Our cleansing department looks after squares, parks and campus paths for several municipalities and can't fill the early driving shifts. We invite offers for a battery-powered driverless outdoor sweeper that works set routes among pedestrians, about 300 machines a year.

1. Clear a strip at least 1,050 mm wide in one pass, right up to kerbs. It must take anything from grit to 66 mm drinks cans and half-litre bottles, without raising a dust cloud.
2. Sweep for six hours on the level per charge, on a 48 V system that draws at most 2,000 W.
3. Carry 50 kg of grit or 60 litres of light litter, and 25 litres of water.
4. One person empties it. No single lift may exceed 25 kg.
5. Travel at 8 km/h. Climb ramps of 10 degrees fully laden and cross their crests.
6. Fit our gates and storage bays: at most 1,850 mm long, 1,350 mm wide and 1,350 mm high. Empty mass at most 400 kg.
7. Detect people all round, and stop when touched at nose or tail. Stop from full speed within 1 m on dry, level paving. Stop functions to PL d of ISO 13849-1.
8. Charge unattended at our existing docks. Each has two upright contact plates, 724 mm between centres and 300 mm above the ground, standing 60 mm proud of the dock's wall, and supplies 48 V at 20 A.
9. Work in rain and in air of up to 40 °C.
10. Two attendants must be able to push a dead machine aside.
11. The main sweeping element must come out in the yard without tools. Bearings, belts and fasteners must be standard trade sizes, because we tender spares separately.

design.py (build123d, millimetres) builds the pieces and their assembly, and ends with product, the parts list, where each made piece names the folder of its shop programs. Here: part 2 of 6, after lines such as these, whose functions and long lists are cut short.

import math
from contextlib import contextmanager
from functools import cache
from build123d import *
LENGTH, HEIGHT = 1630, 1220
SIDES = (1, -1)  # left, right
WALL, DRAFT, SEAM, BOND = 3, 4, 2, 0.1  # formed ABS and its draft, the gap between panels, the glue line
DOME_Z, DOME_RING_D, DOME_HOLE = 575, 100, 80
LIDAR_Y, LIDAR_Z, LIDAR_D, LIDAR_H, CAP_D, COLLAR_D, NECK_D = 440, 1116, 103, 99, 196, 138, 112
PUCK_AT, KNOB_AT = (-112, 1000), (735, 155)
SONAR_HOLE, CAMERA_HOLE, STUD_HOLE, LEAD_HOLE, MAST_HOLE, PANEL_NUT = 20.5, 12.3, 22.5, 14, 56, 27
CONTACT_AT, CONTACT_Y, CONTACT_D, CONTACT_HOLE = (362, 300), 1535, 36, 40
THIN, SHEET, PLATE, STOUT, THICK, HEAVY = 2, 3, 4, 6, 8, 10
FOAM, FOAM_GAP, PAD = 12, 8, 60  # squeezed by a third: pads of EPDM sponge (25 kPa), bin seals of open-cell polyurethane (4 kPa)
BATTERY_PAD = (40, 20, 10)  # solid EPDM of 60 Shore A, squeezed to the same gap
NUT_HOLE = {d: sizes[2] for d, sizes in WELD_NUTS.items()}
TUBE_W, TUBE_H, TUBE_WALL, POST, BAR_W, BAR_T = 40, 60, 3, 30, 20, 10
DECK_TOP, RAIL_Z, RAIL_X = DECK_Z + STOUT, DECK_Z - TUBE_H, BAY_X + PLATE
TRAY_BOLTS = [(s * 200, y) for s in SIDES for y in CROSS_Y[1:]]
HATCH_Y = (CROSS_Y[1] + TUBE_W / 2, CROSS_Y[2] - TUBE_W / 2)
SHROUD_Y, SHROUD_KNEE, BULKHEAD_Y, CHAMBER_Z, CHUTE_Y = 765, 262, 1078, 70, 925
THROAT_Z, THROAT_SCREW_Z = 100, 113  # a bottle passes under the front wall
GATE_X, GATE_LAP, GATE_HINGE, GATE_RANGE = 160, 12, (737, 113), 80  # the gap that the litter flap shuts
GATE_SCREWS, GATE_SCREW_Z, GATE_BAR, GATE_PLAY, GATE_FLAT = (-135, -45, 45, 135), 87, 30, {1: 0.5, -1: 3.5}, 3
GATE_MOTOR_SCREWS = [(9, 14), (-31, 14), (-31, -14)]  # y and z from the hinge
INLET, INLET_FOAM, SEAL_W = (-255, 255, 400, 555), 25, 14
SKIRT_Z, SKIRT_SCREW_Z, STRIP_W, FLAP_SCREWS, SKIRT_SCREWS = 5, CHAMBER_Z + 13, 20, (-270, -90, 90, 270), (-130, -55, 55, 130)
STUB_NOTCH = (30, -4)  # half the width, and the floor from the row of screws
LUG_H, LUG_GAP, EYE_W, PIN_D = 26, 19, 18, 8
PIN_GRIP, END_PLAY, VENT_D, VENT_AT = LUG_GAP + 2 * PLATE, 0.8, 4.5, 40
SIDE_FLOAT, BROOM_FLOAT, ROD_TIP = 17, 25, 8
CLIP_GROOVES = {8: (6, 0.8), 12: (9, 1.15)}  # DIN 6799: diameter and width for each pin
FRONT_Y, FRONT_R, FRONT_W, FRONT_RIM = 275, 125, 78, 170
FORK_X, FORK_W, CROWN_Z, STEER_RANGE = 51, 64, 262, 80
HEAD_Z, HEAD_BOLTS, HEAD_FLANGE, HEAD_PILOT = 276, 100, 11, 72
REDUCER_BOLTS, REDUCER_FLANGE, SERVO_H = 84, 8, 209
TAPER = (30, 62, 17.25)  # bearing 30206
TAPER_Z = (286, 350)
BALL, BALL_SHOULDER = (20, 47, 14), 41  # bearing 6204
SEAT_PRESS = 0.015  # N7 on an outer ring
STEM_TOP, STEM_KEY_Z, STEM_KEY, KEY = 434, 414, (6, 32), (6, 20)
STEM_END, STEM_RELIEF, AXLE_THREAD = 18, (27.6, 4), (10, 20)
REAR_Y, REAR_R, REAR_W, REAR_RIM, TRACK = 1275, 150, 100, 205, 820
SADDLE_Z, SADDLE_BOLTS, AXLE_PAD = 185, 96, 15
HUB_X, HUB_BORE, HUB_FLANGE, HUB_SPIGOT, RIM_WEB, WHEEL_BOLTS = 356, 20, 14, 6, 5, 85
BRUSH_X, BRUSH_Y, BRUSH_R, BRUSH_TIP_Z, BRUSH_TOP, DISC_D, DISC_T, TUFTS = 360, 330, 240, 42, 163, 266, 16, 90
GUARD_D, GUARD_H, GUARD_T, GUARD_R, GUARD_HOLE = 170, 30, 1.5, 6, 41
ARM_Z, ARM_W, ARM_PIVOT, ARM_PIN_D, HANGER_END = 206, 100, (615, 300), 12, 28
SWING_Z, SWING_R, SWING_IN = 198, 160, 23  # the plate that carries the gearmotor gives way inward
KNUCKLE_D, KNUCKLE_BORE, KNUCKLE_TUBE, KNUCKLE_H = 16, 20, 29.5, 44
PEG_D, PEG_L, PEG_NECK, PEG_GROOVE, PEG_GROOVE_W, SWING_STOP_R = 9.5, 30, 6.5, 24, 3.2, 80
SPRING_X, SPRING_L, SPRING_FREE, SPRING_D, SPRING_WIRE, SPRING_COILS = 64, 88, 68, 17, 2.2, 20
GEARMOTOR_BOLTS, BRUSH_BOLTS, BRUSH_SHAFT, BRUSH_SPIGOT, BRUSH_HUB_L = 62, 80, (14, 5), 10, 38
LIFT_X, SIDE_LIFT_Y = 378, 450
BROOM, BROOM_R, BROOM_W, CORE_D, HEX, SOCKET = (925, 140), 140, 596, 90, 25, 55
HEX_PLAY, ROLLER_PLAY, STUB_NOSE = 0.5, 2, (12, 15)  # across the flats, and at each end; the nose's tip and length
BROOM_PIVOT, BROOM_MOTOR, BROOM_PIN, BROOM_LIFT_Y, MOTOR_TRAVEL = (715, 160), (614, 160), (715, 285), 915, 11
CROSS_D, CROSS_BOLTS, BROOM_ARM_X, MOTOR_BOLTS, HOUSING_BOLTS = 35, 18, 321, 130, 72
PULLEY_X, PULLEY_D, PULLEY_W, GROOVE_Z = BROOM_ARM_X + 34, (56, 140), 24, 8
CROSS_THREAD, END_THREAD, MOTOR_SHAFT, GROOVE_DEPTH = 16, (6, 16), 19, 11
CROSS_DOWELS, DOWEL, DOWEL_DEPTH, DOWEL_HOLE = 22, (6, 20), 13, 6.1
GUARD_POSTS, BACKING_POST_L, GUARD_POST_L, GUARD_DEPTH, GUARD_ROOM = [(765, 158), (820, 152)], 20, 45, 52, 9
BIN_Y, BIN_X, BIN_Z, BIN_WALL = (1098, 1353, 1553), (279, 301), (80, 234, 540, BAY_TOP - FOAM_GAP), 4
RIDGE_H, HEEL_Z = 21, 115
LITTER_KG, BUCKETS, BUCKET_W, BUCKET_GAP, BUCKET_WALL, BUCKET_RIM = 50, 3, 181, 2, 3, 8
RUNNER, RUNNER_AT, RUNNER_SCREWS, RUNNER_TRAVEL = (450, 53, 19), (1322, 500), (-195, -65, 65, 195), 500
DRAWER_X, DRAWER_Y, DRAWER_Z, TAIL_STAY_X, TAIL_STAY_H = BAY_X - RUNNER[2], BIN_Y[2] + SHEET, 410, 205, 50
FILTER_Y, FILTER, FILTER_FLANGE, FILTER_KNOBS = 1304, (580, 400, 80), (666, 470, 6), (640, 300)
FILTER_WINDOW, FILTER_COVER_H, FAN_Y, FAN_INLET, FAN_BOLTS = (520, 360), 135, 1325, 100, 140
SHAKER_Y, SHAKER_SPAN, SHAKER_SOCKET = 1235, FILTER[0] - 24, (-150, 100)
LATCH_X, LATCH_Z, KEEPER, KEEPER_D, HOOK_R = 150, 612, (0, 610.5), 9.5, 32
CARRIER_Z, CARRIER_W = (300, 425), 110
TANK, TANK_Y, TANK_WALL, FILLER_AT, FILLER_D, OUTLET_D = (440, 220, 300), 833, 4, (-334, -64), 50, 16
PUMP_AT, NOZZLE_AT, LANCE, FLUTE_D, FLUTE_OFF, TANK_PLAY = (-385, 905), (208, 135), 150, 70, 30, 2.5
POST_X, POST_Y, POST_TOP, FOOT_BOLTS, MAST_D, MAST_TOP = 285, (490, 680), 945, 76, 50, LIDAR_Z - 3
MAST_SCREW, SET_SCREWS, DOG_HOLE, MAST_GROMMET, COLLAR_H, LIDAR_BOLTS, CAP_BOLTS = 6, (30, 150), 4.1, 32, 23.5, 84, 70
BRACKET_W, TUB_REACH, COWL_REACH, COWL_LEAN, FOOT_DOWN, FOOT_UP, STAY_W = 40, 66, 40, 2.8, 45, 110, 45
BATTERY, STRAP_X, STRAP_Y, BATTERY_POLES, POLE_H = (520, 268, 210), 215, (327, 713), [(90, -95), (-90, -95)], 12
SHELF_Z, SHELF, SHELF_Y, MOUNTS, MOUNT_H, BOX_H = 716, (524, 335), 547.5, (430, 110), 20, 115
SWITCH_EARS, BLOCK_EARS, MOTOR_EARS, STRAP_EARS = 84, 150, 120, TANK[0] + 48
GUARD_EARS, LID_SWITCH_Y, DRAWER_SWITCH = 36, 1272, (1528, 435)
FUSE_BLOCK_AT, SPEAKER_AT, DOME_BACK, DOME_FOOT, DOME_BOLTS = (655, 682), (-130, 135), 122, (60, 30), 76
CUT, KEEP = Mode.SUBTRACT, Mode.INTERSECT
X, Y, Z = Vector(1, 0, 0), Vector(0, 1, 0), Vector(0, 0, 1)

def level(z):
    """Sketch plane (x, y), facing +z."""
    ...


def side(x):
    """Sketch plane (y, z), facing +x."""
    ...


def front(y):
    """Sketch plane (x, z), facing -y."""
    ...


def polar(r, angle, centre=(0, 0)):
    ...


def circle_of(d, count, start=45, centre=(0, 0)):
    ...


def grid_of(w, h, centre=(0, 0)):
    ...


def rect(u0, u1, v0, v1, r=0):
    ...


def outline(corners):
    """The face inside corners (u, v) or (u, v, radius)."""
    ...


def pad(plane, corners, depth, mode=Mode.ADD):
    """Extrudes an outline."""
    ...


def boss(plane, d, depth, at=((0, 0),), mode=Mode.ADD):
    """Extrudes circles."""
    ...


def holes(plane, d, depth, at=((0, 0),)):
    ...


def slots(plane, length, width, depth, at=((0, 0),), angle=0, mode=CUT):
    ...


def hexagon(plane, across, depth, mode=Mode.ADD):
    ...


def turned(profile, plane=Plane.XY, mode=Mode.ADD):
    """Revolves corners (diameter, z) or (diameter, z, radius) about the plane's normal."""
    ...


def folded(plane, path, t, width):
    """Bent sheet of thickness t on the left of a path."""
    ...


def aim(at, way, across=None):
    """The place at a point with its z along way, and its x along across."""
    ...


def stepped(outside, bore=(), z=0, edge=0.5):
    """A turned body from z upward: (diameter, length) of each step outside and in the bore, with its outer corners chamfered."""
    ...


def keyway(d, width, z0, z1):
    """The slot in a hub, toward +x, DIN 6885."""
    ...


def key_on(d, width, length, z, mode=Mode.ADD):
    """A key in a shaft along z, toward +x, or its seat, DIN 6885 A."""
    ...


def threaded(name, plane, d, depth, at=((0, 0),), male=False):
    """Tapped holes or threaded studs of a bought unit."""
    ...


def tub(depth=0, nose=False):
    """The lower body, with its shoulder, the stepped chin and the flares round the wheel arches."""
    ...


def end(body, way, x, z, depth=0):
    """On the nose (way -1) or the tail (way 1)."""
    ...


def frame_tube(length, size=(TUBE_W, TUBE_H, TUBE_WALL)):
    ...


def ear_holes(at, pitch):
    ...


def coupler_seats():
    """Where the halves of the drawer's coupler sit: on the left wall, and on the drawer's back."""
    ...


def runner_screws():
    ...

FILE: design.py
def flat_bar(length):
    with BuildPart() as bar:
        pad(level(0), rect(-BAR_W / 2, BAR_W / 2, -BAR_T / 2, BAR_T / 2), length)
    return bar.part


def make_contact_bracket():
    """Takes the docking force from a charging contact into the side plate: 130 MPa with the peak push of both wheels on one contact."""
    with BuildPart() as bracket:
        folded(level(-25), [(CONTACT_AT[0] + 24, CONTACT_Y), (RAIL_X, CONTACT_Y), (RAIL_X, 1330)], THICK, 50)
        holes(front(CONTACT_Y), STUD_HOLE, THICK, [(CONTACT_AT[0], 0)])
    return bracket.part


def make_tank_stop():
    return flat_bar(TANK[1])


def make_battery_tray():
    """Bolted on from below. On a workshop lift, with the side brushes and the motors of broom and flap off and the wheel at full lock, the pack is lowered out on it."""
    (y0, y1), top, floor = HATCH_Y, RAIL_Z - HEAVY - SHEET, DECK_TOP - BATTERY[2] - FOAM_GAP - SHEET
    with BuildPart() as tray:
        folded(side(-BATTERY[0] / 2), [(y0 - 35, top), (y0, top), (y0, floor), (y1, floor), (y1, top), (y1 + 35, top)], SHEET, BATTERY[0])
        holes(level(floor), 20, SHEET, grid_of(200, 160, (0, sum(HATCH_Y) / 2)))  # drains
        holes(level(top), 10, SHEET, TRAY_BOLTS)
    return tray.part


def make_tray_pad():
    with BuildPart() as block:
        pad(level(0), rect(-25, 25, -12, 12, 3), HEAVY)
        holes(level(0), 8, HEAVY)
    return block.part


def make_battery_pad():
    """The straps pull the pack down on four of these with about 1500 N, four times its weight."""
    w, l, t = BATTERY_PAD
    with BuildPart() as block:
        pad(level(0), rect(-w / 2, w / 2, -l / 2, l / 2, 4), t)
    return block.part


def make_foam_pad():
    with BuildPart() as foam:
        pad(level(0), rect(-PAD / 2, PAD / 2, -PAD / 2, PAD / 2, 6), FOAM)
    return foam.part


def make_lug():
    with BuildPart() as lug:
        pad(side(-PLATE / 2), [(-16, -LUG_H), (16, -LUG_H), (11, 12, 10), (-11, 12, 10)], PLATE)
        holes(side(-PLATE / 2), PIN_D + 0.2, PLATE)
    return lug.part


def headed_pin(d, grip):
    groove, width = CLIP_GROOVES[d]
    with BuildPart() as pin:
        stepped([(d + 3.5, 3), (d - 0.05, grip + END_PLAY + 4)], z=-3)
        turned(rect(groove, d + 1, grip + END_PLAY, grip + END_PLAY + width), mode=CUT)
    return pin.part


def make_clevis_pin():
    return headed_pin(PIN_D, PIN_GRIP)


def make_arm_pin():
    return headed_pin(ARM_PIN_D, ARM_W)


def strip(screws, drop, t, overhang, gaps=(), rise=STRIP_W / 2):
    """About its row of screws, from which it hangs down by drop; gaps are cut out of it."""
    with BuildPart() as piece:
        pad(level(0), rect(screws[0] - overhang, screws[-1] + overhang, -drop, rise, 2), t)
        holes(level(0), 5.5, t, [(u, 0) for u in screws])
        for gap in gaps:
            pad(level(0), gap, t, CUT)
    return piece.part


UNDER_STUB = [rect(-STUB_NOTCH[0], STUB_NOTCH[0], STUB_NOTCH[1], STRIP_W, 6)]


def make_front_flap():
    return strip(FLAP_SCREWS, THROAT_SCREW_Z - SKIRT_Z, SHEET, 35, [rect(-GATE_X, GATE_X, -2 * THROAT_Z, -STRIP_W / 2, 5)])


def make_litter_flap():
    """Shuts the gap in the front flap, and turns the thrown grit up the chute. It is swung forward, 70 clear of the ground, to let in a can that the cameras have seen."""
    return strip(GATE_SCREWS, GATE_SCREW_Z - SKIRT_Z, SHEET, GATE_X + GATE_LAP - GATE_SCREWS[-1], rise=GATE_BAR / 2)


def make_litter_strip():
    return strip(GATE_SCREWS, STRIP_W / 2, THIN, 20)


GATE_Y, GATE_EAR = SHROUD_Y - 3 * SHEET, GATE_X + GATE_LAP + PLATE  # the face of the carrier, and the outside of its ears
GATE_GRIP = 2 * PLATE + GATE_PLAY[1]


def make_flap_carrier():
    """Its left ear turns on a pin; the right one sits on the flat of the motor's shaft."""
    (y, z), low, top = GATE_HINGE, GATE_SCREW_Z - GATE_BAR / 2, GATE_SCREW_Z + GATE_BAR / 2
    with BuildPart() as carrier:
        folded(level(low), [(GATE_EAR, y - 12), (GATE_EAR, GATE_Y), (-GATE_EAR, GATE_Y), (-GATE_EAR, y - 12)], PLATE, z + 12 - low)
        pad(side(-GATE_EAR), [(GATE_Y, low), (GATE_Y, top), (y + 10, top), (y + 10, z + 10, 9), (y - 10, z + 10, 9), (y - 10, low, 9)], 2 * GATE_EAR, KEEP)
        holes(side(-GATE_EAR), PIN_D + 0.2, 2 * GATE_EAR, [GATE_HINGE])
        pad(side(-GATE_EAR), rect(y - 5, y + 5, z + GATE_FLAT + 0.1, z + 6), PLATE)
        holes(front(GATE_Y), 5, PLATE, [(x, GATE_SCREW_Z) for x in GATE_SCREWS])
    return carrier.part


def make_flap_bracket():
    """About the hinge. It reaches down from the shroud, past the front flap's strip and under the cross shaft."""
    wall = SHROUD_Y - SHEET - GATE_HINGE[0]
    with BuildPart() as bracket:
        pad(side(-PLATE / 2), [(wall, 14), (wall, 70), (2, 45, 10), (2, 22, 8), (-39, 22, 6), (-39, -22, 6), (17, -22, 6), (17, 14, 2)], PLATE)
        holes(side(-PLATE / 2), PIN_D + 0.3, PLATE)
        holes(side(-PLATE / 2), 4.5, PLATE, GATE_MOTOR_SCREWS)
    return bracket.part


def make_flap_pin():
    return headed_pin(PIN_D, GATE_GRIP)


def make_flap_motor():
    """About its shaft, which leaves the worm box toward +x; the motor points forward."""
    with BuildPart() as motor:
        pad(side(0), rect(-40, 18, -20, 20, 5), -36)
        boss(front(-40), 33, 58, [(-19, 0)])
        holes(side(0), PIN_D + 0.1, -25)
        threaded("Flap motor", side(0), 4, -8, GATE_MOTOR_SCREWS)
        sockets("Flap motor")
    return motor.part


def make_flap_shaft():
    with BuildPart() as shaft:
        turned([(0, -24.9), (PIN_D, -24.9), (PIN_D, 14.5), (PIN_D - 1, 15), (0, 15)], side(0))
        pad(side(PLATE + 1), rect(-5, 5, GATE_FLAT, 5), 12, CUT)
    return shaft.part


def make_rear_flap():
    return strip(FLAP_SCREWS, SKIRT_SCREW_Z - SKIRT_Z, SHEET, 35)


def make_flap_strip():
    return strip(FLAP_SCREWS, STRIP_W / 2, THIN, 30)


def make_side_skirt():
    return strip(SKIRT_SCREWS, SKIRT_SCREW_Z - SKIRT_Z, SHEET, 35, UNDER_STUB)


def make_skirt_strip():
    return strip(SKIRT_SCREWS, SKIRT_SCREW_Z - CHAMBER_Z, THIN, 30, UNDER_STUB)


# ======== Upper frame and panel brackets
def make_post():
    return frame_tube(POST_TOP - DECK_TOP - THICK, (POST, POST, THIN))


def make_top_bar():
    return frame_tube(2 * POST_X + POST, (POST, POST, THIN))


def make_post_foot():
    with BuildPart() as foot:
        pad(level(0), rect(-20, 20, -50, 50, 6), THICK)
        holes(level(0), 6.6, THICK, circle_of(FOOT_BOLTS, 2, 90))
    return foot.part


def make_shelf_tie():
    span = (POST_Y[1] - POST_Y[0] - POST) / 2
    with BuildPart() as tie:
        pad(level(0), rect(MOUNTS[0] / 2 - 15, POST_X + POST / 2, -span, span, 3), THICK)
        holes(level(0), 6, THICK, circle_of(MOUNTS[1], 2, 90, (MOUNTS[0] / 2, 0)))
    return tie.part


def make_mast_plate():
    back = POST_Y[0] + POST / 2 - LIDAR_Y - 5
    with BuildPart() as plate:
        pad(level(0), [(-30, -38, 20), (30, -38, 20), (90, back, 4), (-90, back, 4)], STOUT)
        holes(level(0), MAST_GROMMET, STOUT)
    return plate.part


def make_mast():
    length = MAST_TOP - POST_TOP - POST - STOUT
    with BuildPart() as mast:
        stepped([(MAST_D, length)], [(MAST_D - 2 * SHEET, length)], edge=0)
        for angle in SET_SCREWS:
            holes(Plane(aim((0, 0, length - MAST_SCREW), polar(1, angle))), DOG_HOLE, MAST_D)
    return mast.part


def make_lidar_collar():
    """Slips over the mast; the dog points of its two set screws enter holes there, and keep the lidar's heading."""
    brim, seat, bore = -COLLAR_H, MAST_TOP - LIDAR_Z, MAST_D + 0.4
    with BuildPart() as collar:
        turned([(bore + 2, brim), (COLLAR_D - 1, brim), (COLLAR_D, brim + 0.5), (COLLAR_D, brim + 5), (NECK_D, brim + 9, 3), (NECK_D, -1),
                (NECK_D - 2, 0), (41, 0), (40, -0.5), (40, seat), (bore, seat), (bore, brim + 1)])
        holes(level(brim), 4.5, COLLAR_H, circle_of(LIDAR_BOLTS, 3, 90))
        holes(level(brim), 9, COLLAR_H - HEAVY, circle_of(LIDAR_BOLTS, 3, 90))
        for angle in SET_SCREWS:
            holes(Plane(aim((0, 0, seat - MAST_SCREW), polar(1, angle))), 6, COLLAR_D)
    return collar.part


def make_collar_gasket():
    with BuildPart() as gasket:
        boss(level(0), COLLAR_D - 10, FOAM)
        holes(level(0), 100, FOAM)
    return gasket.part


def make_lidar_cap():
    with BuildPart() as cap:
        boss(level(0), CAP_D, SHEET)
        holes(level(0), 4.5, SHEET, circle_of(CAP_BOLTS, 3, 90))
    return cap.part


def make_dome_ring():
    with BuildPart() as ring:
        turned([(73, -16), (DOME_HOLE - 1.3, -16), (DOME_HOLE - 0.3, -15.5), (DOME_HOLE - 0.3, 0), (DOME_RING_D, 0), (DOME_RING_D, 10, 3),
                (88, 10), (73, 2)])
    return ring.part


def make_dome_bracket():
    top = DOME_Z - DECK_TOP
    with BuildPart() as bracket:
        folded(side(-48), [(0, top + 42), (0, 0), (42, 0)], SHEET, 96)
        holes(level(0), NUT_HOLE[6], SHEET, ear_holes((0, DOME_FOOT[1]), DOME_FOOT[0]))
        holes(front(0), 4.5, -SHEET, circle_of(DOME_BOLTS, 4, 45, (0, top)))
        holes(front(0), 40, -SHEET, [(0, top)])
    return bracket.part


def panel_bracket(path, reach, hole=7, t=SHEET, width=BRACKET_W):
    """A foot that lies on the inside of a panel (z is outward, y up) and a leg that is screwed to the deck."""
    folded(side(-width / 2), path, t, width)
    holes(front(0), hole, -t, [(0, -reach)])


def make_panel_bracket():
    with BuildPart() as bracket:
        panel_bracket([(SHEET, -TUB_REACH - 12), (SHEET, 0), (-FOOT_DOWN, 0)], TUB_REACH)
    return bracket.part


def make_skirt_stay():
    knob = KNOB_AT[1] - DECK_TOP
    with BuildPart() as stay:
        panel_bracket([(THICK, -TUB_REACH - 12), (THICK, 0), (knob - 14, 0)], TUB_REACH, t=THICK, width=STAY_W)
        holes(level(0), 6, -THICK, [(0, knob)])
    return stay.part


def make_cowl_bracket():
    with BuildPart() as bracket:
        panel_bracket([polar(FOOT_UP, -COWL_LEAN), (0, 0), (0, -COWL_REACH - 12)], COWL_REACH, NUT_HOLE[6])
    return bracket.part


# ======== Steering and wheels
def make_fork_leg():
    with BuildPart() as leg:
        pad(side(-HEAVY / 2), [(-FORK_W / 2, -20, 10), (FORK_W / 2, -20, 10), (FORK_W / 2, CROWN_Z - FRONT_R), (-FORK_W / 2, CROWN_Z - FRONT_R)], HEAVY)
        holes(side(-HEAVY / 2), 10.5, HEAVY)
    return leg.part


def make_fork_crown():
    with BuildPart() as crown:
        pad(level(0), rect(-FORK_X - 18, FORK_X + 18, -38, 38, 6), HEAVY)
        holes(level(0), 30.2, HEAVY)
    return crown.part


NUT_Z = TAPER_Z[1] + TAPER[2]
STEM_THREAD = (NUT_Z - CROWN_Z + 1, NUT_Z - CROWN_Z + 12)  # M30 x 1.5


def make_stem():
    with BuildPart() as stem:
        stepped([(30, HEAVY), (39.9, TAPER_Z[0] - CROWN_Z - HEAVY), (TAPER[0], NUT_Z + 12 - TAPER_Z[0]), (STEM_END - 0.03, STEM_TOP - NUT_Z - 12)], edge=1)
        turned(rect(STEM_RELIEF[0], TAPER[0] + 1, STEM_THREAD[0] - STEM_RELIEF[1], STEM_THREAD[0]), mode=CUT)
        key_on(STEM_END, *STEM_KEY, STEM_KEY_Z - CROWN_Z, CUT)
    return stem.part


def make_steering_head():
    height, low, high = RAIL_Z - HEAD_Z, TAPER_Z[0] + TAPER[2] - HEAD_Z, TAPER_Z[1] - HEAD_Z
    with BuildPart() as head:
        stepped([(80, height - HEAD_FLANGE - HEAVY), (118, HEAD_FLANGE), (HEAD_PILOT, HEAVY)],
                [(TAPER[1] - SEAT_PRESS, low), (55, high - low), (TAPER[1] - SEAT_PRESS, height - high)])
        holes(level(0), 9, height, circle_of(HEAD_BOLTS, 4, 0))
    return head.part


def ring(bore, outside, width, edge=0.3):
    with BuildPart() as piece:
        stepped([(outside, width)], [(bore, width)], edge=edge)
    return piece.part


def make_taper_cone():
    """Inner ring and rollers of a 30206, large end down."""
    with BuildPart() as cone:
        turned([(TAPER[0], 0), (52, 0), (45, TAPER[2]), (TAPER[0], TAPER[2])])
    return cone.part


def make_taper_cup():
    with BuildPart() as cup:
        turned([(52.02, 0), (TAPER[1], 0), (TAPER[1], TAPER[2]), (45.02, TAPER[2])])
    return cup.part


def raceway(play=0):
    """Where the inner ring and the balls of a 6204 meet its outer ring and seals."""
    land = (28.6 + play, BALL[2] / 4 - play / 2)
    return [land, (41 + play, BALL[2] / 2 + play), land]


def make_bearing_inner_ring():
    with BuildPart() as inner:
        stepped(raceway(), [(BALL[0], BALL[2])], edge=0.3)
    return inner.part


def make_bearing_outer_ring():
    with BuildPart() as outer:
        stepped([(BALL[1], BALL[2])], raceway(0.1), edge=0.3)
    return outer.part


def make_spacer():
    return ring(20.2, 27.5, 12, 0.5)


def make_locknut():
    with BuildPart() as nut:
        stepped([(45, 7)])
        threaded("Locknut", level(0), 30, 7)
        with PolarLocations(22.5, 4):
            Box(4, 5, 20, mode=CUT)
    return nut.part


def parallel_key(width, length):
    with BuildPart() as key:
        key_on(0, width, length, 0)
    return key.part


def make_steering_drive():
    with BuildPart() as drive:
        stepped([(61.9, 4), (80, 98)], [(40.2, 44), (0, 58)], -4)
        pad(level(0), rect(-50, 50, -50, 50, 8), REDUCER_FLANGE)
        holes(level(0), 40.2, REDUCER_FLANGE)
        holes(level(19.9), 56.2, 20.1)
        holes(level(0), 6.6, REDUCER_FLANGE, grid_of(REDUCER_BOLTS, REDUCER_BOLTS))
        pad(level(98), rect(-30, 30, -30, 30, 6), 75)
        pad(level(SERVO_H), rect(-45, 30, -32, 32, 4), -36)
        sockets("Steering drive")
    return drive.part


def make_steering_output():
    with BuildPart() as output:
        stepped([(40, 24), (56, 19.9)], [(STEM_END, 43.9)], -4)
        keyway(STEM_END, KEY[0], -4, 40)
    return output.part


def make_front_axle():
    seat = FORK_X - FRONT_W / 2 + BALL[2] - 0.2
    with BuildPart() as axle:
        stepped([(BALL[0], seat), (24.5, FRONT_W - 2 * BALL[2]), (BALL[0], seat)], [AXLE_THREAD, (0, 2 * (FORK_X - AXLE_THREAD[1] - 0.2)), AXLE_THREAD], 0.2 - FORK_X)
    return axle.part


def make_front_rim():
    half, seat = FRONT_W / 2, (BALL[1] - SEAT_PRESS, BALL[2])
    with BuildPart() as rim:
        stepped([(FRONT_RIM, FRONT_W)], [seat, (BALL_SHOULDER, FRONT_W - 2 * BALL[2]), seat], -half)
        for s in SIDES:
            turned([(62, s * half), (68, s * 5, 6), (FRONT_RIM - 18, s * 5, 6), (FRONT_RIM - 12, s * half)], mode=CUT)
        holes(level(-half), 24, FRONT_W, circle_of(110, 6))
    return rim.part


def tyre(radius, width, rim, grooves):
    half = width / 2
    with BuildPart() as piece:
        turned([(rim, -half), (2 * radius, -half, 14), (2 * radius, half, 14), (rim, half)])
        for z in grooves:
            turned(rect(2 * radius - 8, 2 * radius + 2, z - 2, z + 2), mode=CUT)
    return piece.part


def make_rear_rim():
    half = REAR_W / 2
    with BuildPart() as rim:
        stepped([(REAR_RIM, REAR_W)], [(REAR_RIM - 8, half), (50.2, RIM_WEB), (REAR_RIM - 8, half - RIM_WEB)], -half)
        holes(level(0), 11, RIM_WEB, circle_of(WHEEL_BOLTS, 4))
        holes(level(0), 26, RIM_WEB, circle_of(152, 8, 0))
    return rim.part


def make_wheel_hub():
    face = TRACK / 2 - HUB_X
    with BuildPart() as hub:
        stepped([(45, face - HUB_FLANGE), (108, HUB_FLANGE), (50, HUB_SPIGOT)], [(HUB_BORE, face + HUB_SPIGOT)])
        holes(level(0), 10, face, circle_of(WHEEL_BOLTS, 4))
        keyway(HUB_BORE, KEY[0], 0, face + HUB_SPIGOT)
    return hub.part


def make_transaxle():
    """About the axle: tubes, gear case, and ahead of them the motor with its brake."""
    pad_z, motor = SADDLE_Z - REAR_R, [(-112, 0)]
    with BuildPart() as axle:
        boss(side(-HUB_X + 4), 54, 2 * HUB_X - 8)
        turned([(0, -75), (60, -75), (140, -40, 10), (140, 40, 10), (60, 75), (0, 75)], side(0))
        slots(side(-38), 236, 124, 76, [(-56, 0)], mode=Mode.ADD)
        boss(side(38), 115, 170, motor)
        boss(side(208), 92, 35, motor)
        slots(side(228), 50, 16, 6, [(motor[0][0], -50)], 90, Mode.ADD)  # the lever that lifts the brake for pushing, reached under the left sill
        sockets("Transaxle")
        for s in SIDES:
            x = s * (RAIL_X + TUBE_W / 2)
            pad(side(x - TUBE_W / 2), [(-30, -30, 10), (30, -30, 10), (30, pad_z - AXLE_PAD), (62, pad_z - AXLE_PAD), (62, pad_z),
                                       (-62, pad_z), (-62, pad_z - AXLE_PAD), (-30, pad_z - AXLE_PAD)], TUBE_W)
            holes(level(0), 11, pad_z, circle_of(SADDLE_BOLTS, 2, 90, (x, 0)))
            holes(side(s * 40), 25.1, s * HUB_X)
    return axle.part


def make_half_shaft():
    with BuildPart() as shaft:
        stepped([(25, HUB_X - 40.1), (HUB_BORE - 0.02, 58)], z=40.1 - HUB_X)
        threaded("Half shaft", level(58), 12, 26, male=True)
        key_on(HUB_BORE, KEY[0], 40, 29)
    return shaft.part


# ======== Side brushes
def make_brush_arm():  # about the brush axis
    pivot, half, knuckle = (ARM_PIVOT[0] - BRUSH_Y, ARM_PIVOT[1] - ARM_Z), ARM_W / 2, (0, SWING_R)
    toe, heel = 55, SWING_R + 28
    with BuildPart() as arm:
        folded(front(pivot[0] + 40), [(-half, 140), (-half, 0), (half, 0), (half, 140)], PLATE, pivot[0])
        pad(side(-half), [(toe, 0), (heel, 0), (heel, 34, 8), (pivot[0] + 30, pivot[1] - 10, 18), (pivot[0] + 12, pivot[1] + 29, 18), (toe, 38, 8)], ARM_W, KEEP)
        holes(side(-half), ARM_PIN_D + 0.2, ARM_W, [pivot])
        holes(side(-half), 14, ARM_W, [(SIDE_LIFT_Y - BRUSH_Y, PLATE + LUG_H)])  # the way in for the lift pin
        holes(side(-half), PEG_D + 0.2, ARM_W, [(SWING_R - SPRING_L - PEG_NECK, SWING_Z + STOUT + PEG_GROOVE - ARM_Z)])
        holes(level(0), KNUCKLE_TUBE + 0.2, PLATE, [knuckle])
        with BuildSketch(level(0)) as slot:  # its ends stop the swing plate
            SlotArc(Edge.make_three_point_arc(*(polar(SWING_STOP_R, k * SWING_IN / 2 - 90, knuckle) for k in (-1, 0, 1))), PEG_D + 0.6)
        extrude(slot.sketch, amount=PLATE, mode=CUT)
    return arm.part


SWING_PEGS = [polar(SWING_STOP_R, SWING_IN / 2 - 90, (0, SWING_R)), (-SPRING_X, SWING_R)]  # for the stop and for the spring


def make_swing_plate():
    """Carries the gearmotor. A kerb or post pushes it inward about the knuckle until the disc is under the body; it is turned over for the right side."""
    ear = -SPRING_X - 12
    with BuildPart() as plate:
        pad(level(-STOUT / 2), [(-44, -44, 43), (44, -44, 43), (44, 60, 60), (28, SWING_R + 22, 20), (ear, SWING_R + 10, 12), (ear, SWING_R - 12, 10),
                                (-36, SWING_R - 30, 15), (-44, 60, 60)], STOUT)
        holes(level(-STOUT / 2), 40.3, STOUT)
        holes(level(-STOUT / 2), 6.6, STOUT, circle_of(GEARMOTOR_BOLTS, 4))
        holes(level(-STOUT / 2), KNUCKLE_D + 0.1, STOUT, [(0, SWING_R)])
        holes(level(-STOUT / 2), PEG_D + 0.2, STOUT, SWING_PEGS)
    return plate.part


def make_knuckle_tube():
    return ring(KNUCKLE_BORE, KNUCKLE_TUBE, KNUCKLE_H, 0.5)


def make_knuckle_bush():
    with BuildPart() as bush:
        stepped([(27.5, THIN), (KNUCKLE_BORE + 0.1, 14)], [(KNUCKLE_D + 0.15, THIN + 14)], -THIN, 0.3)
    return bush.part


KNUCKLE_L = ARM_Z + KNUCKLE_H + THIN + 0.1 - SWING_Z


def make_knuckle_pin():
    with BuildPart() as pin:
        stepped([(KNUCKLE_D - 0.05, KNUCKLE_L)])
        holes(level(KNUCKLE_L), END_THREAD[0], -END_THREAD[1])
    return pin.part


def make_peg():
    """Ends inside the swing plate, where it is plug welded flush."""
    with BuildPart() as peg:
        stepped([(PEG_D, PLATE + PEG_L)], z=-PLATE)
        turned(rect(PEG_NECK, PEG_D + 1, PEG_GROOVE - PEG_GROOVE_W / 2, PEG_GROOVE + PEG_GROOVE_W / 2), mode=CUT)
    return peg.part


def make_swing_spring():
    """Between the centres of its eyes, which stand at right angles."""
    span, eye = SPRING_L + PEG_NECK, PEG_NECK + 2 * SPRING_WIRE
    with BuildPart() as spring:
        stepped([(SPRING_D, span - 24)], [(SPRING_D - 2 * SPRING_WIRE, span - 24)], 12, 0)
        for plane, at, toward in ((front(SPRING_WIRE / 2), 0, 1), (side(-SPRING_WIRE / 2), span, -1)):
            boss(plane, eye, SPRING_WIRE, [(0, at)])
            pad(plane, [(eye / 2 - SPRING_WIRE, at), (eye / 2, at), (SPRING_D / 2 - 0.2, at + toward * 14), (SPRING_D / 2 - SPRING_WIRE, at + toward * 14)], SPRING_WIRE)
            holes(plane, PEG_NECK + 0.05, SPRING_WIRE, [(0, at)])
    return spring.part


def make_arm_bush():
    with BuildPart() as bush:
        stepped([(21.5, 3.5), (16.1, 16)], [(ARM_PIN_D + 0.2, 19.5)], -3.5)  # the press fit closes the bore by 0.1
    return bush.part


def make_brush_gearmotor():
    with BuildPart() as motor:
        stepped([(40, PLATE), (80, 62), (76, 92), (70, 10)], [(15.1, 30), (0, 138)], -PLATE)
        threaded("Brush gearmotor", level(0), 6, 14, circle_of(GEARMOTOR_BOLTS, 4))
        sockets("Brush gearmotor")
    return motor.part


HUB_END = BRUSH_TOP - BRUSH_SPIGOT - SWING_Z - STOUT  # the lower face of the brush hub, from the gearmotor's face


def make_brush_shaft():
    with BuildPart() as shaft:
        stepped([(BRUSH_SHAFT[0] - 0.02, BRUSH_HUB_L - 0.5), (15, 25.9 - HUB_END - BRUSH_HUB_L)], z=HUB_END + 0.5, edge=0)
        threaded("Brush shaft", level(HUB_END + 0.5), 6, 14)
        key_on(*BRUSH_SHAFT, 20, HUB_END + 26)
    return shaft.part


def make_brush_hub():
    with BuildPart() as hub:
        stepped([(36, BRUSH_SPIGOT), (98, HEAVY), (34, BRUSH_HUB_L - BRUSH_SPIGOT - HEAVY)], [(BRUSH_SHAFT[0], BRUSH_HUB_L)], -BRUSH_SPIGOT, 0.3)
        holes(level(0), 6, HEAVY, circle_of(BRUSH_BOLTS, 3, 60))
        keyway(*BRUSH_SHAFT, -BRUSH_SPIGOT, BRUSH_HUB_L - BRUSH_SPIGOT)
    return hub.part


def make_brush_guard():
    """A spun cup over the hub, against string and grass."""
    with BuildPart() as guard:
        turned([(GUARD_HOLE, 0), (GUARD_D - 2.4, 0, GUARD_R), (GUARD_D, GUARD_H), (GUARD_D - 2 * GUARD_T, GUARD_H),
                (GUARD_D - 2.3 - 2 * GUARD_T, GUARD_T, GUARD_R - GUARD_T), (GUARD_HOLE, GUARD_T)])
        holes(level(0), 6.6, GUARD_T, circle_of(GEARMOTOR_BOLTS, 4))
    return guard.part


def make_brush_disc():
    with BuildPart() as disc:
        turned([(36.3, 0), (DISC_D, 0, 4), (DISC_D, -DISC_T), (36.3, -DISC_T)])
        holes(level(0), 6.6, -DISC_T, circle_of(BRUSH_BOLTS, 3, 60))
    return disc.part


def make_brush_bristles():
    root, tip = -DISC_T - 3, BRUSH_TIP_Z - BRUSH_TOP
    with BuildPart() as tuft:
        loft([level(z) * outline([polar(r0, -1.5), polar(r1, -1.5), polar(r1, 1.5), polar(r0, 1.5)])
              for z, r0, r1 in ((root, 102, DISC_D / 2 - 2), (tip, BRUSH_R - 55, BRUSH_R))], ruled=True)
    with BuildPart() as bristles:
        turned(rect(200, DISC_D - 2, root, -DISC_T))
        with PolarLocations(0, TUFTS):
            add(tuft.part)
    return bristles.part


def actuator(name, closed, slot):
    """About its upper eye; the rod leaves toward -z."""
    with BuildPart() as case:
        pad(side(-EYE_W / 2), [(-10, -18), (10, -18), (10, 10, 9), (-10, 10, 9)], EYE_W)
        pad(level(-16), rect(-19, 19, -19, 58, 16), -34)
        boss(level(-50), 32, slot + 78 - closed)
        boss(level(-50), 36, -70, [(0, 39)])
        holes(level(-30), EYE_W + 0.1, -closed)
        sockets(name)
        holes(side(-EYE_W), PIN_D + 0.1, 2 * EYE_W)
    return case.part


def actuator_rod(closed, slot):
    """About the far end of its slot."""
    with BuildPart() as rod:
        stepped([(EYE_W, closed + ROD_TIP - 32)], z=-ROD_TIP)
        slots(side(-EYE_W), slot + PIN_D + 0.1, PIN_D + 0.1, 2 * EYE_W, [(0, slot / 2)], 90)
    return rod.part


# ======== Roller broom
def make_roller_core():
    with BuildPart() as core:
        stepped([(CORE_D, BROOM_W)], z=-BROOM_W / 2, edge=2)
        for s in SIDES:
            hexagon(level(s * BROOM_W / 2), HEX + HEX_PLAY, -s * SOCKET, CUT)
            turned([(0, s * BROOM_W / 2), (HEX + 20, s * BROOM_W / 2), (0, s * (BROOM_W / 2 - HEX))], mode=CUT)
    return core.part


def make_roller():
    """Eight rows of tufts in a herringbone. The ends of each row lead as it turns, and work the litter toward the middle."""
    rows, along, core = 8, 16, make_roller_core()
    pitch = (BROOM_W - 4) / along
    with BuildPart() as tuft:
        loft([side(r) * outline(rect(-w, w, -h, h)) for r, w, h in ((CORE_D / 2 - 2, 4, pitch / 2 - 6), (BROOM_R - 0.5, 11, pitch / 2 - 1))], ruled=True)
    with BuildPart() as roller:
        add(core)
        steps = [k - (along - 1) / 2 for k in range(along)]
        with Locations(*(Pos(0, 0, k * pitch) * Rot(0, 0, row * 360 / rows - 4 * abs(k)) for row in range(rows) for k in steps)):
            add(tuft.part)
    return roller.part


def broom_arm(corners, bolts):
    pad(side(0), corners, THICK)
    holes(side(0), 9, THICK, bolts)
    holes(side(0), DOWEL_HOLE, THICK, circle_of(CROSS_DOWELS, 2, 90, BROOM_PIVOT))
    holes(side(0), BALL_SHOULDER, THICK, [BROOM])
    holes(side(0), 6, THICK, circle_of(HOUSING_BOLTS, 4, 45, BROOM))


def make_drive_arm():
    """The motor's slots tension the belt. The motor balances part of the roller, which lies on the ground with about 55 N."""
    (y, z), (u, v) = BROOM_MOTOR, BROOM_PIN
    with BuildPart() as arm:
        broom_arm([(y - 69, z - 58, 14), (BROOM[0] + 48, BROOM[1] - 48, 44), (BROOM[0] + 48, BROOM[1] + 44, 44), (u + 55, z + 40, 30),
                   (u + 14, v + 20, 16), (u - 17, v + 20, 16), (u - 30, z + 58, 12), (y - 69, z + 58, 14)], circle_of(CROSS_BOLTS, 2, 0, BROOM_PIVOT))
        for width, at in ((50.4, [BROOM_MOTOR]), (6.6, circle_of(MOTOR_BOLTS, 4, 45, BROOM_MOTOR))):
            slots(side(0), width + 2 * MOTOR_TRAVEL, width, THICK, at)
        holes(side(0), 6, THICK, GUARD_POSTS)
        holes(side(0), 12.2, THICK, [BROOM_PIN])
    return arm.part


def make_idler_arm():
    """Sits on two dowels under one hand knob, and comes off with its bearing and stub."""
    (y, z), nose = BROOM_PIVOT, 24
    with BuildPart() as arm:
        broom_arm([(y - nose, z - nose, 22), (BROOM[0] + 48, BROOM[1] - 52, 42), (BROOM[0] + 48, BROOM[1] + 44, 44), (y - nose, z + nose, 22)], [BROOM_PIVOT])
    return arm.part


BOSS_L = LIFT_X - LUG_GAP / 2 - BROOM_ARM_X
LIFT_GRIP = BOSS_L + LUG_GAP


def make_lift_boss():
    with BuildPart() as piece:
        stepped([(12, THICK), (19.5, BOSS_L - THICK)], [(PIN_D + 0.1, BOSS_L)])
    return piece.part


def make_lift_pin():
    return headed_pin(PIN_D, LIFT_GRIP)


CROSS_THREADS = {1: circle_of(CROSS_BOLTS, 2, 0), -1: [(0, 0)]}  # for the drive arm's screws and the idler arm's knob

def make_cross_shaft():
    with BuildPart() as shaft:
        boss(level(-BROOM_ARM_X), CROSS_D, 2 * BROOM_ARM_X)
        for s in SIDES:
            holes(level(s * BROOM_ARM_X), 8, -s * CROSS_THREAD, CROSS_THREADS[s])
            for at in circle_of(CROSS_DOWELS, 2, 90):
                turned([(0, 0), (DOWEL[0], 0), (DOWEL[0], DOWEL_DEPTH + 1), (0, DOWEL_DEPTH + 2.8)], Plane((*at, s * BROOM_ARM_X), z_dir=Z * -s), CUT)
    return shaft.part


def make_shaft_bush():
    collar = BROOM_ARM_X - RAIL_X - 0.6
    with BuildPart() as bush:
        stepped([(49, collar), (42, 14)], [(CROSS_D + 0.3, collar + 14)], -collar)
    return bush.part


def make_bearing_housing():
    with BuildPart() as housing:
        stepped([(88, THICK), (58, BALL[2] + 3 - THICK)], [(BALL[1] - SEAT_PRESS, BALL[2]), (BALL_SHOULDER, 3)])
        holes(level(0), 6.6, THICK, circle_of(HOUSING_BOLTS, 4))
    return housing.part


STUB_HEX = BROOM_ARM_X + THICK - BROOM_W / 2 + SOCKET - ROLLER_PLAY
STUB_KEY_Z = PULLEY_X + PULLEY_W / 2 - BROOM_ARM_X - THICK


def stub(length, keyed):
    """Hexagon bar that drives the core, with a nose that finds its socket and a journal for a 6204."""
    with BuildPart() as piece:
        hexagon(level(0), HEX, -STUB_HEX)
        turned([(STUB_NOSE[0], -STUB_HEX), (HEX + 5, -STUB_HEX), (HEX + 5, STUB_NOSE[1] - STUB_HEX)], mode=CUT)
        turned([(0, 0), (BALL[0], 0), (BALL[0], length - 0.5), (BALL[0] - 1, length), (0, length)])
        holes(level(length), END_THREAD[0], -END_THREAD[1])
        if keyed:
            key_on(BALL[0], *KEY, STUB_KEY_Z, CUT)
    return piece.part


def make_drive_stub():
    return stub(STUB_KEY_Z + PULLEY_W / 2 - 0.5, True)


def make_idler_stub():
    return stub(BALL[2] - 0.5, False)


def vee(d, depth):
    """Section of an SPZ groove or belt, DIN 2211, at pitch diameter d."""
    top, angle = 4.85, 34 if d <= 80 else 38
    foot = top - depth * math.tan(math.radians(angle / 2))
    return [(d + 4, -top), (d + 4, top), (d + 4 - 2 * depth, foot), (d + 4 - 2 * depth, -foot)]


def pulley(d, bore):
    with BuildPart() as piece:
        stepped([(d + 4, 2 * GROOVE_Z), (40, PULLEY_W - 2 * GROOVE_Z)], [(bore, PULLEY_W)])
        turned(vee(d, GROOVE_DEPTH), level(GROOVE_Z), CUT)
        keyway(bore, KEY[0], 0, PULLEY_W)
    return piece.part


def make_motor_pulley():
    return pulley(PULLEY_D[0], MOTOR_SHAFT)


def make_roller_pulley():
    return pulley(PULLEY_D[1], BALL[0])


def belt_run(motor):
    """With the motor at that place: the distance between the pulleys, and the angle at which the belt leaves them."""
    span = math.dist(BROOM, motor)
    return span, 90 + math.degrees(math.asin((PULLEY_D[1] - PULLEY_D[0]) / 2 / span))


def make_belt():
    """About the motor's axis, with the roller along +x."""
    (span, leave), (small, large) = belt_run(BROOM_MOTOR), PULLEY_D
    section = lambda d, x, angle: Pos(x, 0) * Rot(0, 0, angle) * (Plane.XZ * outline([(u / 2, v) for u, v in vee(d, 8)]))
    run = math.sqrt(span**2 - (large - small) ** 2 / 4)
    with BuildPart() as belt:
        revolve(section(small, 0, leave), Axis.Z, 360 - 2 * leave)
        for s in SIDES:
            extrude(section(large, span, s * leave), amount=run, dir=polar(1, s * (leave + 90)))
        revolve(section(large, span, -leave), Axis((span, 0, 0), Z), 2 * leave)
    return belt.part


def round_pulleys(room):
    """The face round both pulleys, with that room beyond their pitch circles when the motor is at the far end of its slots."""
    motor = (BROOM_MOTOR[0] - MOTOR_TRAVEL, BROOM_MOTOR[1])
    heading, leave = math.degrees(math.atan2(BROOM[1] - motor[1], BROOM[0] - motor[0])), belt_run(motor)[1]
    a, b = (Edge.make_three_point_arc(*(polar(d / 2 + room, heading + angle, at) for angle in (s * leave, 90 + 90 * s, -s * leave)))
            for d, at, s in zip(PULLEY_D, (motor, BROOM), SIDES))
    return Face(Wire([a, Edge.make_line(a @ 1, b @ 0), b, Edge.make_line(b @ 1, a @ 0)]))


def make_belt_backing():
    """Closes the guard toward the arm. Its notches let a driver pass the belt to the motor's rear screws; the front ones lie clear."""
    with BuildPart() as backing:
        extrude(side(0) * round_pulleys(GUARD_ROOM + 1), amount=THIN, dir=X)
        holes(side(0), 32, THIN, [BROOM])
        slots(side(0), 26 + 2 * MOTOR_TRAVEL, 26, THIN, [BROOM_MOTOR])
        for s in SIDES:
            y, z = polar(MOTOR_BOLTS / 2, s * 45, BROOM_MOTOR)
            pad(side(0), rect(y - MOTOR_TRAVEL - 7, y + MOTOR_TRAVEL + 7, z - s * 6, z + s * 30, 4), THIN, CUT)
        holes(side(0), 6.6, THIN, GUARD_POSTS)
    return backing.part


def guard_form(grow=0):
    """The block over which the belt guard is formed; grow is the sheet on it."""
    lean = math.tan(math.radians(DRAFT))
    with BuildPart() as form:
        loft([side(x) * round_pulleys(GUARD_ROOM + grow - x * lean) for x in (grow - GUARD_DEPTH - 20, grow)], ruled=True)
        fillet(form.edges().group_by(Axis.X)[-1], 8 + grow)
    return form.part


def make_belt_guard():
    outside, room = guard_form(WALL), guard_form()
    with BuildPart() as guard:
        add(outside)
        add(room, mode=CUT)
        split(bisect_by=side(-GUARD_DEPTH))
        holes(side(0), 6.6, WALL, GUARD_POSTS)
    return guard.part


def make_broom_motor():
    with BuildPart() as motor:
        stepped([(96, 25), (110, 185), (50, 3)], [(0, 160), (22.1, 53)], -210, 1)
        pad(level(0), rect(-55, 55, -55, 55, 10), -12)
        holes(level(0), 22.1, -12)
        threaded("Broom motor", level(0), 6, -12, circle_of(MOTOR_BOLTS, 4))
        sockets("Broom motor")
    return motor.part


def make_broom_motor_shaft():
    seat = PULLEY_X - BROOM_ARM_X
    with BuildPart() as shaft:
        stepped([(22, 49.9 + seat), (MOTOR_SHAFT - 0.02, PULLEY_W - 0.5)], z=-49.9, edge=0.3)
        threaded("Broom motor shaft", level(seat + PULLEY_W - 0.5), 6, -16)
        key_on(MOTOR_SHAFT, *KEY, seat + PULLEY_W / 2)
    return shaft.part


# ======== Bin, filter and water
def flutes(plane, at, length, inset):
    """Shallow grooves that keep a rotomoulded wall flat."""
    r = FLUTE_D / 2 + inset
    for spot in at:
        turned([(0, 10 - inset), (2 * r, 10 - inset, r - 1), (2 * r, length - 10 + inset, r - 1), (0, length - 10 + inset)], plane.shift_origin(plane.from_local_coords(spot)), CUT)


def bin_body(inset=0):
    """The closed moulding: shallow over the axle, deep behind it, with a ledge on each side by which it hangs in the drawer.

    Two ridges in its floor and a heel at its back seat the buckets."""
    (y0, y1, y2), (x0, x1), (z0, z1, z2, z3), t = BIN_Y, BIN_X, BIN_Z, inset
    ridge, heel, lean = (BUCKET_W + BUCKET_GAP) / 2, BIN_MOUTH[3] + BIN_WALL, t * math.tan(math.pi / 8)
    half = [(ridge - RIDGE_H - lean, z0 + t, 12 - t), (ridge, z0 + RIDGE_H + t + lean, 6 + t), (ridge + RIDGE_H + lean, z0 + t, 12 - t),
            (x0 - t, z0 + t, 25 - t), (x0 - t, z2 + t), (x1 - t, z2 + t), (x1 - t, z3 - t)]
    with BuildPart() as body:
        pad(front(y2 + 1), half + [(-c[0], *c[1:]) for c in half[::-1]], y2 + 1 - y0 - t)
        pad(side(-x1), [(heel - t, 0), (y2 + 2, 0), (y2 + 2, z3 + 1), (y2 - t, z3 + 1), (y2 - t, HEEL_Z + y2 - heel + lean, 12 - t), (heel - t, HEEL_Z + lean, 6 + t)], 2 * x1, CUT)
        pad(side(-x1), rect(y0 - 1, y1 + t, 0, z1 + t), 2 * x1, CUT)
        hollow = lambda e: math.dist((abs(e.center().X), e.center().Z), (x0 - t, z2 + t)) < 1e-3 or math.dist((e.center().Y, e.center().Z), (y1 + t, z1 + t)) < 1e-3
        fillet([e for e in body.edges() if hollow(e)], 5 + t)
        fillet([e for e in body.edges() if sharp(body.part, e)], 7 - t)
        flutes(side(10 - x0), [(y2 + FLUTE_OFF, z) for z in (170, 315, 460)] + [(y0 - FLUTE_OFF, 310)], 2 * x0 - 20, t)
    return body.part


def sharp(solid, edge):
    a, b = (f.normal_at(edge.position_at(0.5)) for f in solid.faces() if any(edge.is_same(e) for e in f.edges()))
    return a.dot(b) < 0.9


BIN_MOUTH = (BIN_WALL - BIN_X[0], BIN_X[0] - BIN_WALL, BIN_Y[0] + 10, BIN_Y[2] - 28)
MOUTH_R = 8


def make_bin():
    """The airtight case round the buckets. It stays in the drawer, and is lifted out only empty, to be rinsed."""
    outside, room = bin_body(), bin_body(BIN_WALL)
    with BuildPart() as piece:
        add(outside)
        add(room, mode=CUT)
        pad(level(BIN_Z[3]), rect(*BIN_MOUTH, MOUTH_R), -10, CUT)
        pad(front(BIN_Y[0]), rect(*INLET, 15), -10, CUT)
    return piece.part


BUCKET_X = [(k - (BUCKETS - 1) / 2) * (BUCKET_W + BUCKET_GAP) for k in range(BUCKETS)]
BUCKET_Y = (BIN_MOUTH[2] + BUCKET_GAP, BIN_Y[1] + BIN_WALL + BUCKET_GAP, BIN_MOUTH[3] - BUCKET_GAP)
BUCKET_Z = (BIN_Z[0] + BIN_WALL, BIN_Z[1] + BIN_WALL, INLET[2] - BUCKET_RIM, BIN_Z[3])
SCOOP = BUCKET_Z[3] - BUCKET_Z[2]  # the front is cut back at 45 degrees from the inlet's sill
GRAB_AT, GRAB_D, GRAB_SEAT = (1335, BIN_Z[3] - 34), 20, (36, 6)
GRAB_L = BUCKET_W - 2 * (GRAB_SEAT[1] + BUCKET_WALL)


def bucket_body(inset=0):
    """The closed moulding. It stands on both floors of the bin; the screws of its bar lie in sunk seats."""
    (y0, y1, y2), (z0, z1, z2, z3), t = BUCKET_Y, BUCKET_Z, inset
    x, lean, (seat, sunk) = BUCKET_W / 2 - t, t * math.tan(math.pi / 8), GRAB_SEAT
    with BuildPart() as body:
        pad(side(-x), [(y0 + t, z1 + t, 12 - t), (y1 + t, z1 + t, 8 + t), (y1 + t, z0 + t), (y2 - t, z0 + t), (y2 - t, z3 - t, 8 - t),
                       (y0 + SCOOP + lean, z3 - t, 12 - t), (y0 + t, z2 - lean, 12 - t)], 2 * x)
        fillet(body.edges().filter_by(Axis.Y).group_by(Axis.Z)[0], 40 - t)
        fillet([e for e in body.edges() if sharp(body.part, e)], 7 - t)
        flutes(level(z1), grid_of(BUCKET_W + 2 * FLUTE_OFF, 160, (0, GRAB_AT[0])), 270, t)
        for s in SIDES:
            turned([(0, -sunk), (seat + 2 * t, -sunk, sunk / 2 + t), (seat + 2 * t, 0, sunk / 2 - t), (seat + 10, 0), (seat + 10, 1), (0, 1)],
                   Plane(aim((s * x, *GRAB_AT), X * s)), CUT)
    return body.part


def bucket_mouth():
    """Its two cuts, in the top and in the slope; each runs out past the knee between them."""
    x, knee = BUCKET_W / 2 - BUCKET_RIM, Pos(0, BUCKET_Y[0] + SCOOP, BUCKET_Z[3])
    return [(knee, rect(-x, x, -20, BUCKET_Y[2] - BUCKET_Y[0] - SCOOP - BUCKET_RIM - 2, MOUTH_R)),
            (knee * Rot(45, 0, 0), rect(-x, x, BUCKET_RIM - SCOOP * math.sqrt(2), 20, MOUTH_R))]


def make_bucket():
    """Three share the litter, and are lifted out one by one: 18 kg each at the rated load, which as grit lies well under the lip."""
    outside, room = bucket_body(), bucket_body(BUCKET_WALL)
    with BuildPart() as bucket:
        add(outside)
        add(room, mode=CUT)
        for place, corners in bucket_mouth():
            pad(Plane(place), corners, -BUCKET_WALL - 2, CUT)
        holes(side(-BUCKET_W / 2), 7, BUCKET_W, [GRAB_AT])
    return bucket.part


def make_grab_bar():
    """Across each bucket, ahead of its centre of gravity, so that it hangs with its lip tilted up."""
    with BuildPart() as bar:
        boss(level(-GRAB_L / 2), GRAB_D, GRAB_L)
        for s in SIDES:
            holes(level(s * GRAB_L / 2), END_THREAD[0], -s * END_THREAD[1])
    return bar.part


def make_drawer():
    """The bin hangs on its sides, between their horns and its back; the back rises for the latches, and reaches down for the tail panel."""
    y0, top, tongue, ear = BULKHEAD_Y + SHEET + 2, BIN_Z[2], CARRIER_W / 2 + 8, LATCH_X + 35
    with BuildPart() as drawer:
        folded(level(CARRIER_Z[0] - 44), [(DRAWER_X, y0), (DRAWER_X, DRAWER_Y), (-DRAWER_X, DRAWER_Y), (-DRAWER_X, y0)], SHEET, top + 78 - CARRIER_Z[0])
        for s in SIDES:
            pad(front(LENGTH), rect(s * tongue, s * 400, 0, DRAWER_Z, 20), 600, CUT)
            pad(side(s * ear), [(y0, top + 18), (y0 + 9, top + 18), (y0 + 15.5, top), (LENGTH, top), (LENGTH, 700), (y0, 700)], s * 200, CUT)
        holes(side(-DRAWER_X), 5.5, 2 * DRAWER_X, runner_screws())
        holes(Plane(coupler_seats()[1]), 4, -SHEET, ear_holes((0, 0), GUARD_EARS))
    return drawer.part


def runner_member(height, z0, z1, mode=Mode.ADD):
    """Of a telescopic slide, along x; z runs from the wall to the drawer."""
    pad(level(z0), rect(-RUNNER[0] / 2, RUNNER[0] / 2, -height / 2, height / 2), z1 - z0, mode)


def make_runner_channel():
    with BuildPart() as channel:
        runner_member(RUNNER[1], 0, 14)
        runner_member(44.1, 5, 14, CUT)
        threaded("Runner channel", level(0), 5, 5, [(u, 0) for u in RUNNER_SCREWS])
    return channel.part


def make_runner_middle():
    with BuildPart() as middle:
        runner_member(44, 5.05, 17)
        runner_member(28.1, 11.95, 17, CUT)
    return middle.part


def make_runner_bar():
    with BuildPart() as bar:
        runner_member(28, 12, RUNNER[2])
        threaded("Runner bar", level(RUNNER[2]), 5, -7, [(u, 0) for u in RUNNER_SCREWS])
    return bar.part


def seal_frame(opening, width, t, r=15):
    u0, u1, v0, v1 = opening
    with BuildPart() as seal:
        pad(level(0), rect(u0 - width, u1 + width, v0 - width, v1 + width, r + width), t)
        pad(level(0), rect(*opening, r), t, CUT)
    return seal.part


def make_inlet_seal():
    return seal_frame(INLET, SEAL_W, INLET_FOAM)


def make_top_seal():
    return seal_frame(BIN_MOUTH, SEAL_W, FOAM, MOUTH_R)


def make_inlet_lip():
    """Stands up in the inlet and keeps the litter from falling back."""
    with BuildPart() as lip:
        pad(level(0), rect(INLET[0] + 16, INLET[1] - 16, INLET[2] - 30, INLET[2] + 20, 3), SHEET)
    return lip.part


def make_tail_carrier():
    (z0, z1), crown = CARRIER_Z, end(tub, 1, CARRIER_W / 2, CARRIER_Z[0] + 6, WALL + BOND).position.Y
    with BuildPart() as carrier:
        folded(side(-CARRIER_W / 2), [(DRAWER_Y, z1 + 36), (DRAWER_Y, z1 - SHEET), (crown - SHEET, z1 - SHEET), (crown - SHEET, z0 + SHEET),
                                      (DRAWER_Y, z0 + SHEET), (DRAWER_Y, z0 - 36)], SHEET, CARRIER_W)
    return carrier.part


def make_tail_stay():
    """Holds an end of the tail panel off the drawer."""
    foot = [(x, end(tub, 1, x, DRAWER_Z + TAIL_STAY_H / 2, WALL + BOND).position.Y - SHEET - 0.1) for x in (TAIL_STAY_X, TAIL_STAY_X + 40)]
    with BuildPart() as stay:
        folded(level(-TAIL_STAY_H / 2), [(TAIL_STAY_X - 30, DRAWER_Y), (TAIL_STAY_X, DRAWER_Y), *foot], SHEET, TAIL_STAY_H)
    return stay.part


def make_bin_latch():
    """Its wings are ramps that draw the drawer the last 5 mm home."""
    with BuildPart() as latch:
        folded(front(20), [(-28, 6), (-10, 0), (10, 0), (28, 6)], SHEET, 78)
        holes(level(0), 6.3, SHEET)
    return latch.part


def make_filter_frame():
    """Presses the filter's soft flange down all round."""
    x, y = FILTER_FLANGE[0] / 2, FILTER_FLANGE[1] / 2
    with BuildPart() as frame:
        pad(level(0), [(-x, -y, 20), (x, -y, 20), (x, y, 45), (-x, y, 45)], THICK)
        pad(level(0), rect(-FILTER[0] / 2 - 1, FILTER[0] / 2 + 1, -FILTER[1] / 2 - 1, FILTER[1] / 2 + 1, 15), THICK, CUT)
        holes(level(0), 8, THICK, grid_of(*FILTER_KNOBS))
    return frame.part


def make_shaker_bar():
    """Lies across the crests of all the pleats, and is held only at its ends; the shaker in its middle makes it beat on them."""
    with BuildPart() as bar:
        pad(level(0), rect(-FILTER[0] / 2, FILTER[0] / 2, -20, 20, 6), THICK)
        holes(level(0), 5.5, THICK, ear_holes((0, 0), SHAKER_SPAN))
        holes(level(0), 5, THICK, ear_holes((0, 0), MOTOR_EARS))
    return bar.part


def fan_holes(plane, depth):
    holes(plane, FAN_INLET, depth, [(0, FAN_Y - FILTER_Y)])
    holes(plane, 5.5, depth, circle_of(FAN_BOLTS, 4, 45, (0, FAN_Y - FILTER_Y)))


def make_fan_plate():
    """Spreads the fan's weight to the walls of the filter cover."""
    with BuildPart() as plate:
        pad(level(0), rect(-100, 100, 10 - FILTER[1] / 2, FILTER[1] / 2 - 10, 15), SHEET)
        fan_holes(level(0), SHEET)
    return plate.part


def cover_form(size, height, grow=0):
    """The drafted, rounded block over which a cover is formed; grow is the sheet on it."""
    lean = height * math.tan(math.radians(DRAFT))
    with BuildPart() as form:
        loft([level(z) * outline(rect(-size[0] / 2 - g, size[0] / 2 + g, -size[1] / 2 - g, size[1] / 2 + g, 26 + g))
              for z, g in ((0, grow), (height + grow, grow - lean))], ruled=True)
        fillet(form.edges().group_by(Axis.Z)[-1], 10 + grow)
        pad(level(grow), rect(-size[0], size[0], -size[1], size[1]), -20)
        fillet(form.faces().filter_by(Plane.XY).sort_by(Axis.Z)[1].inner_wires()[0].edges(), 2 * WALL - grow)
    return form.part
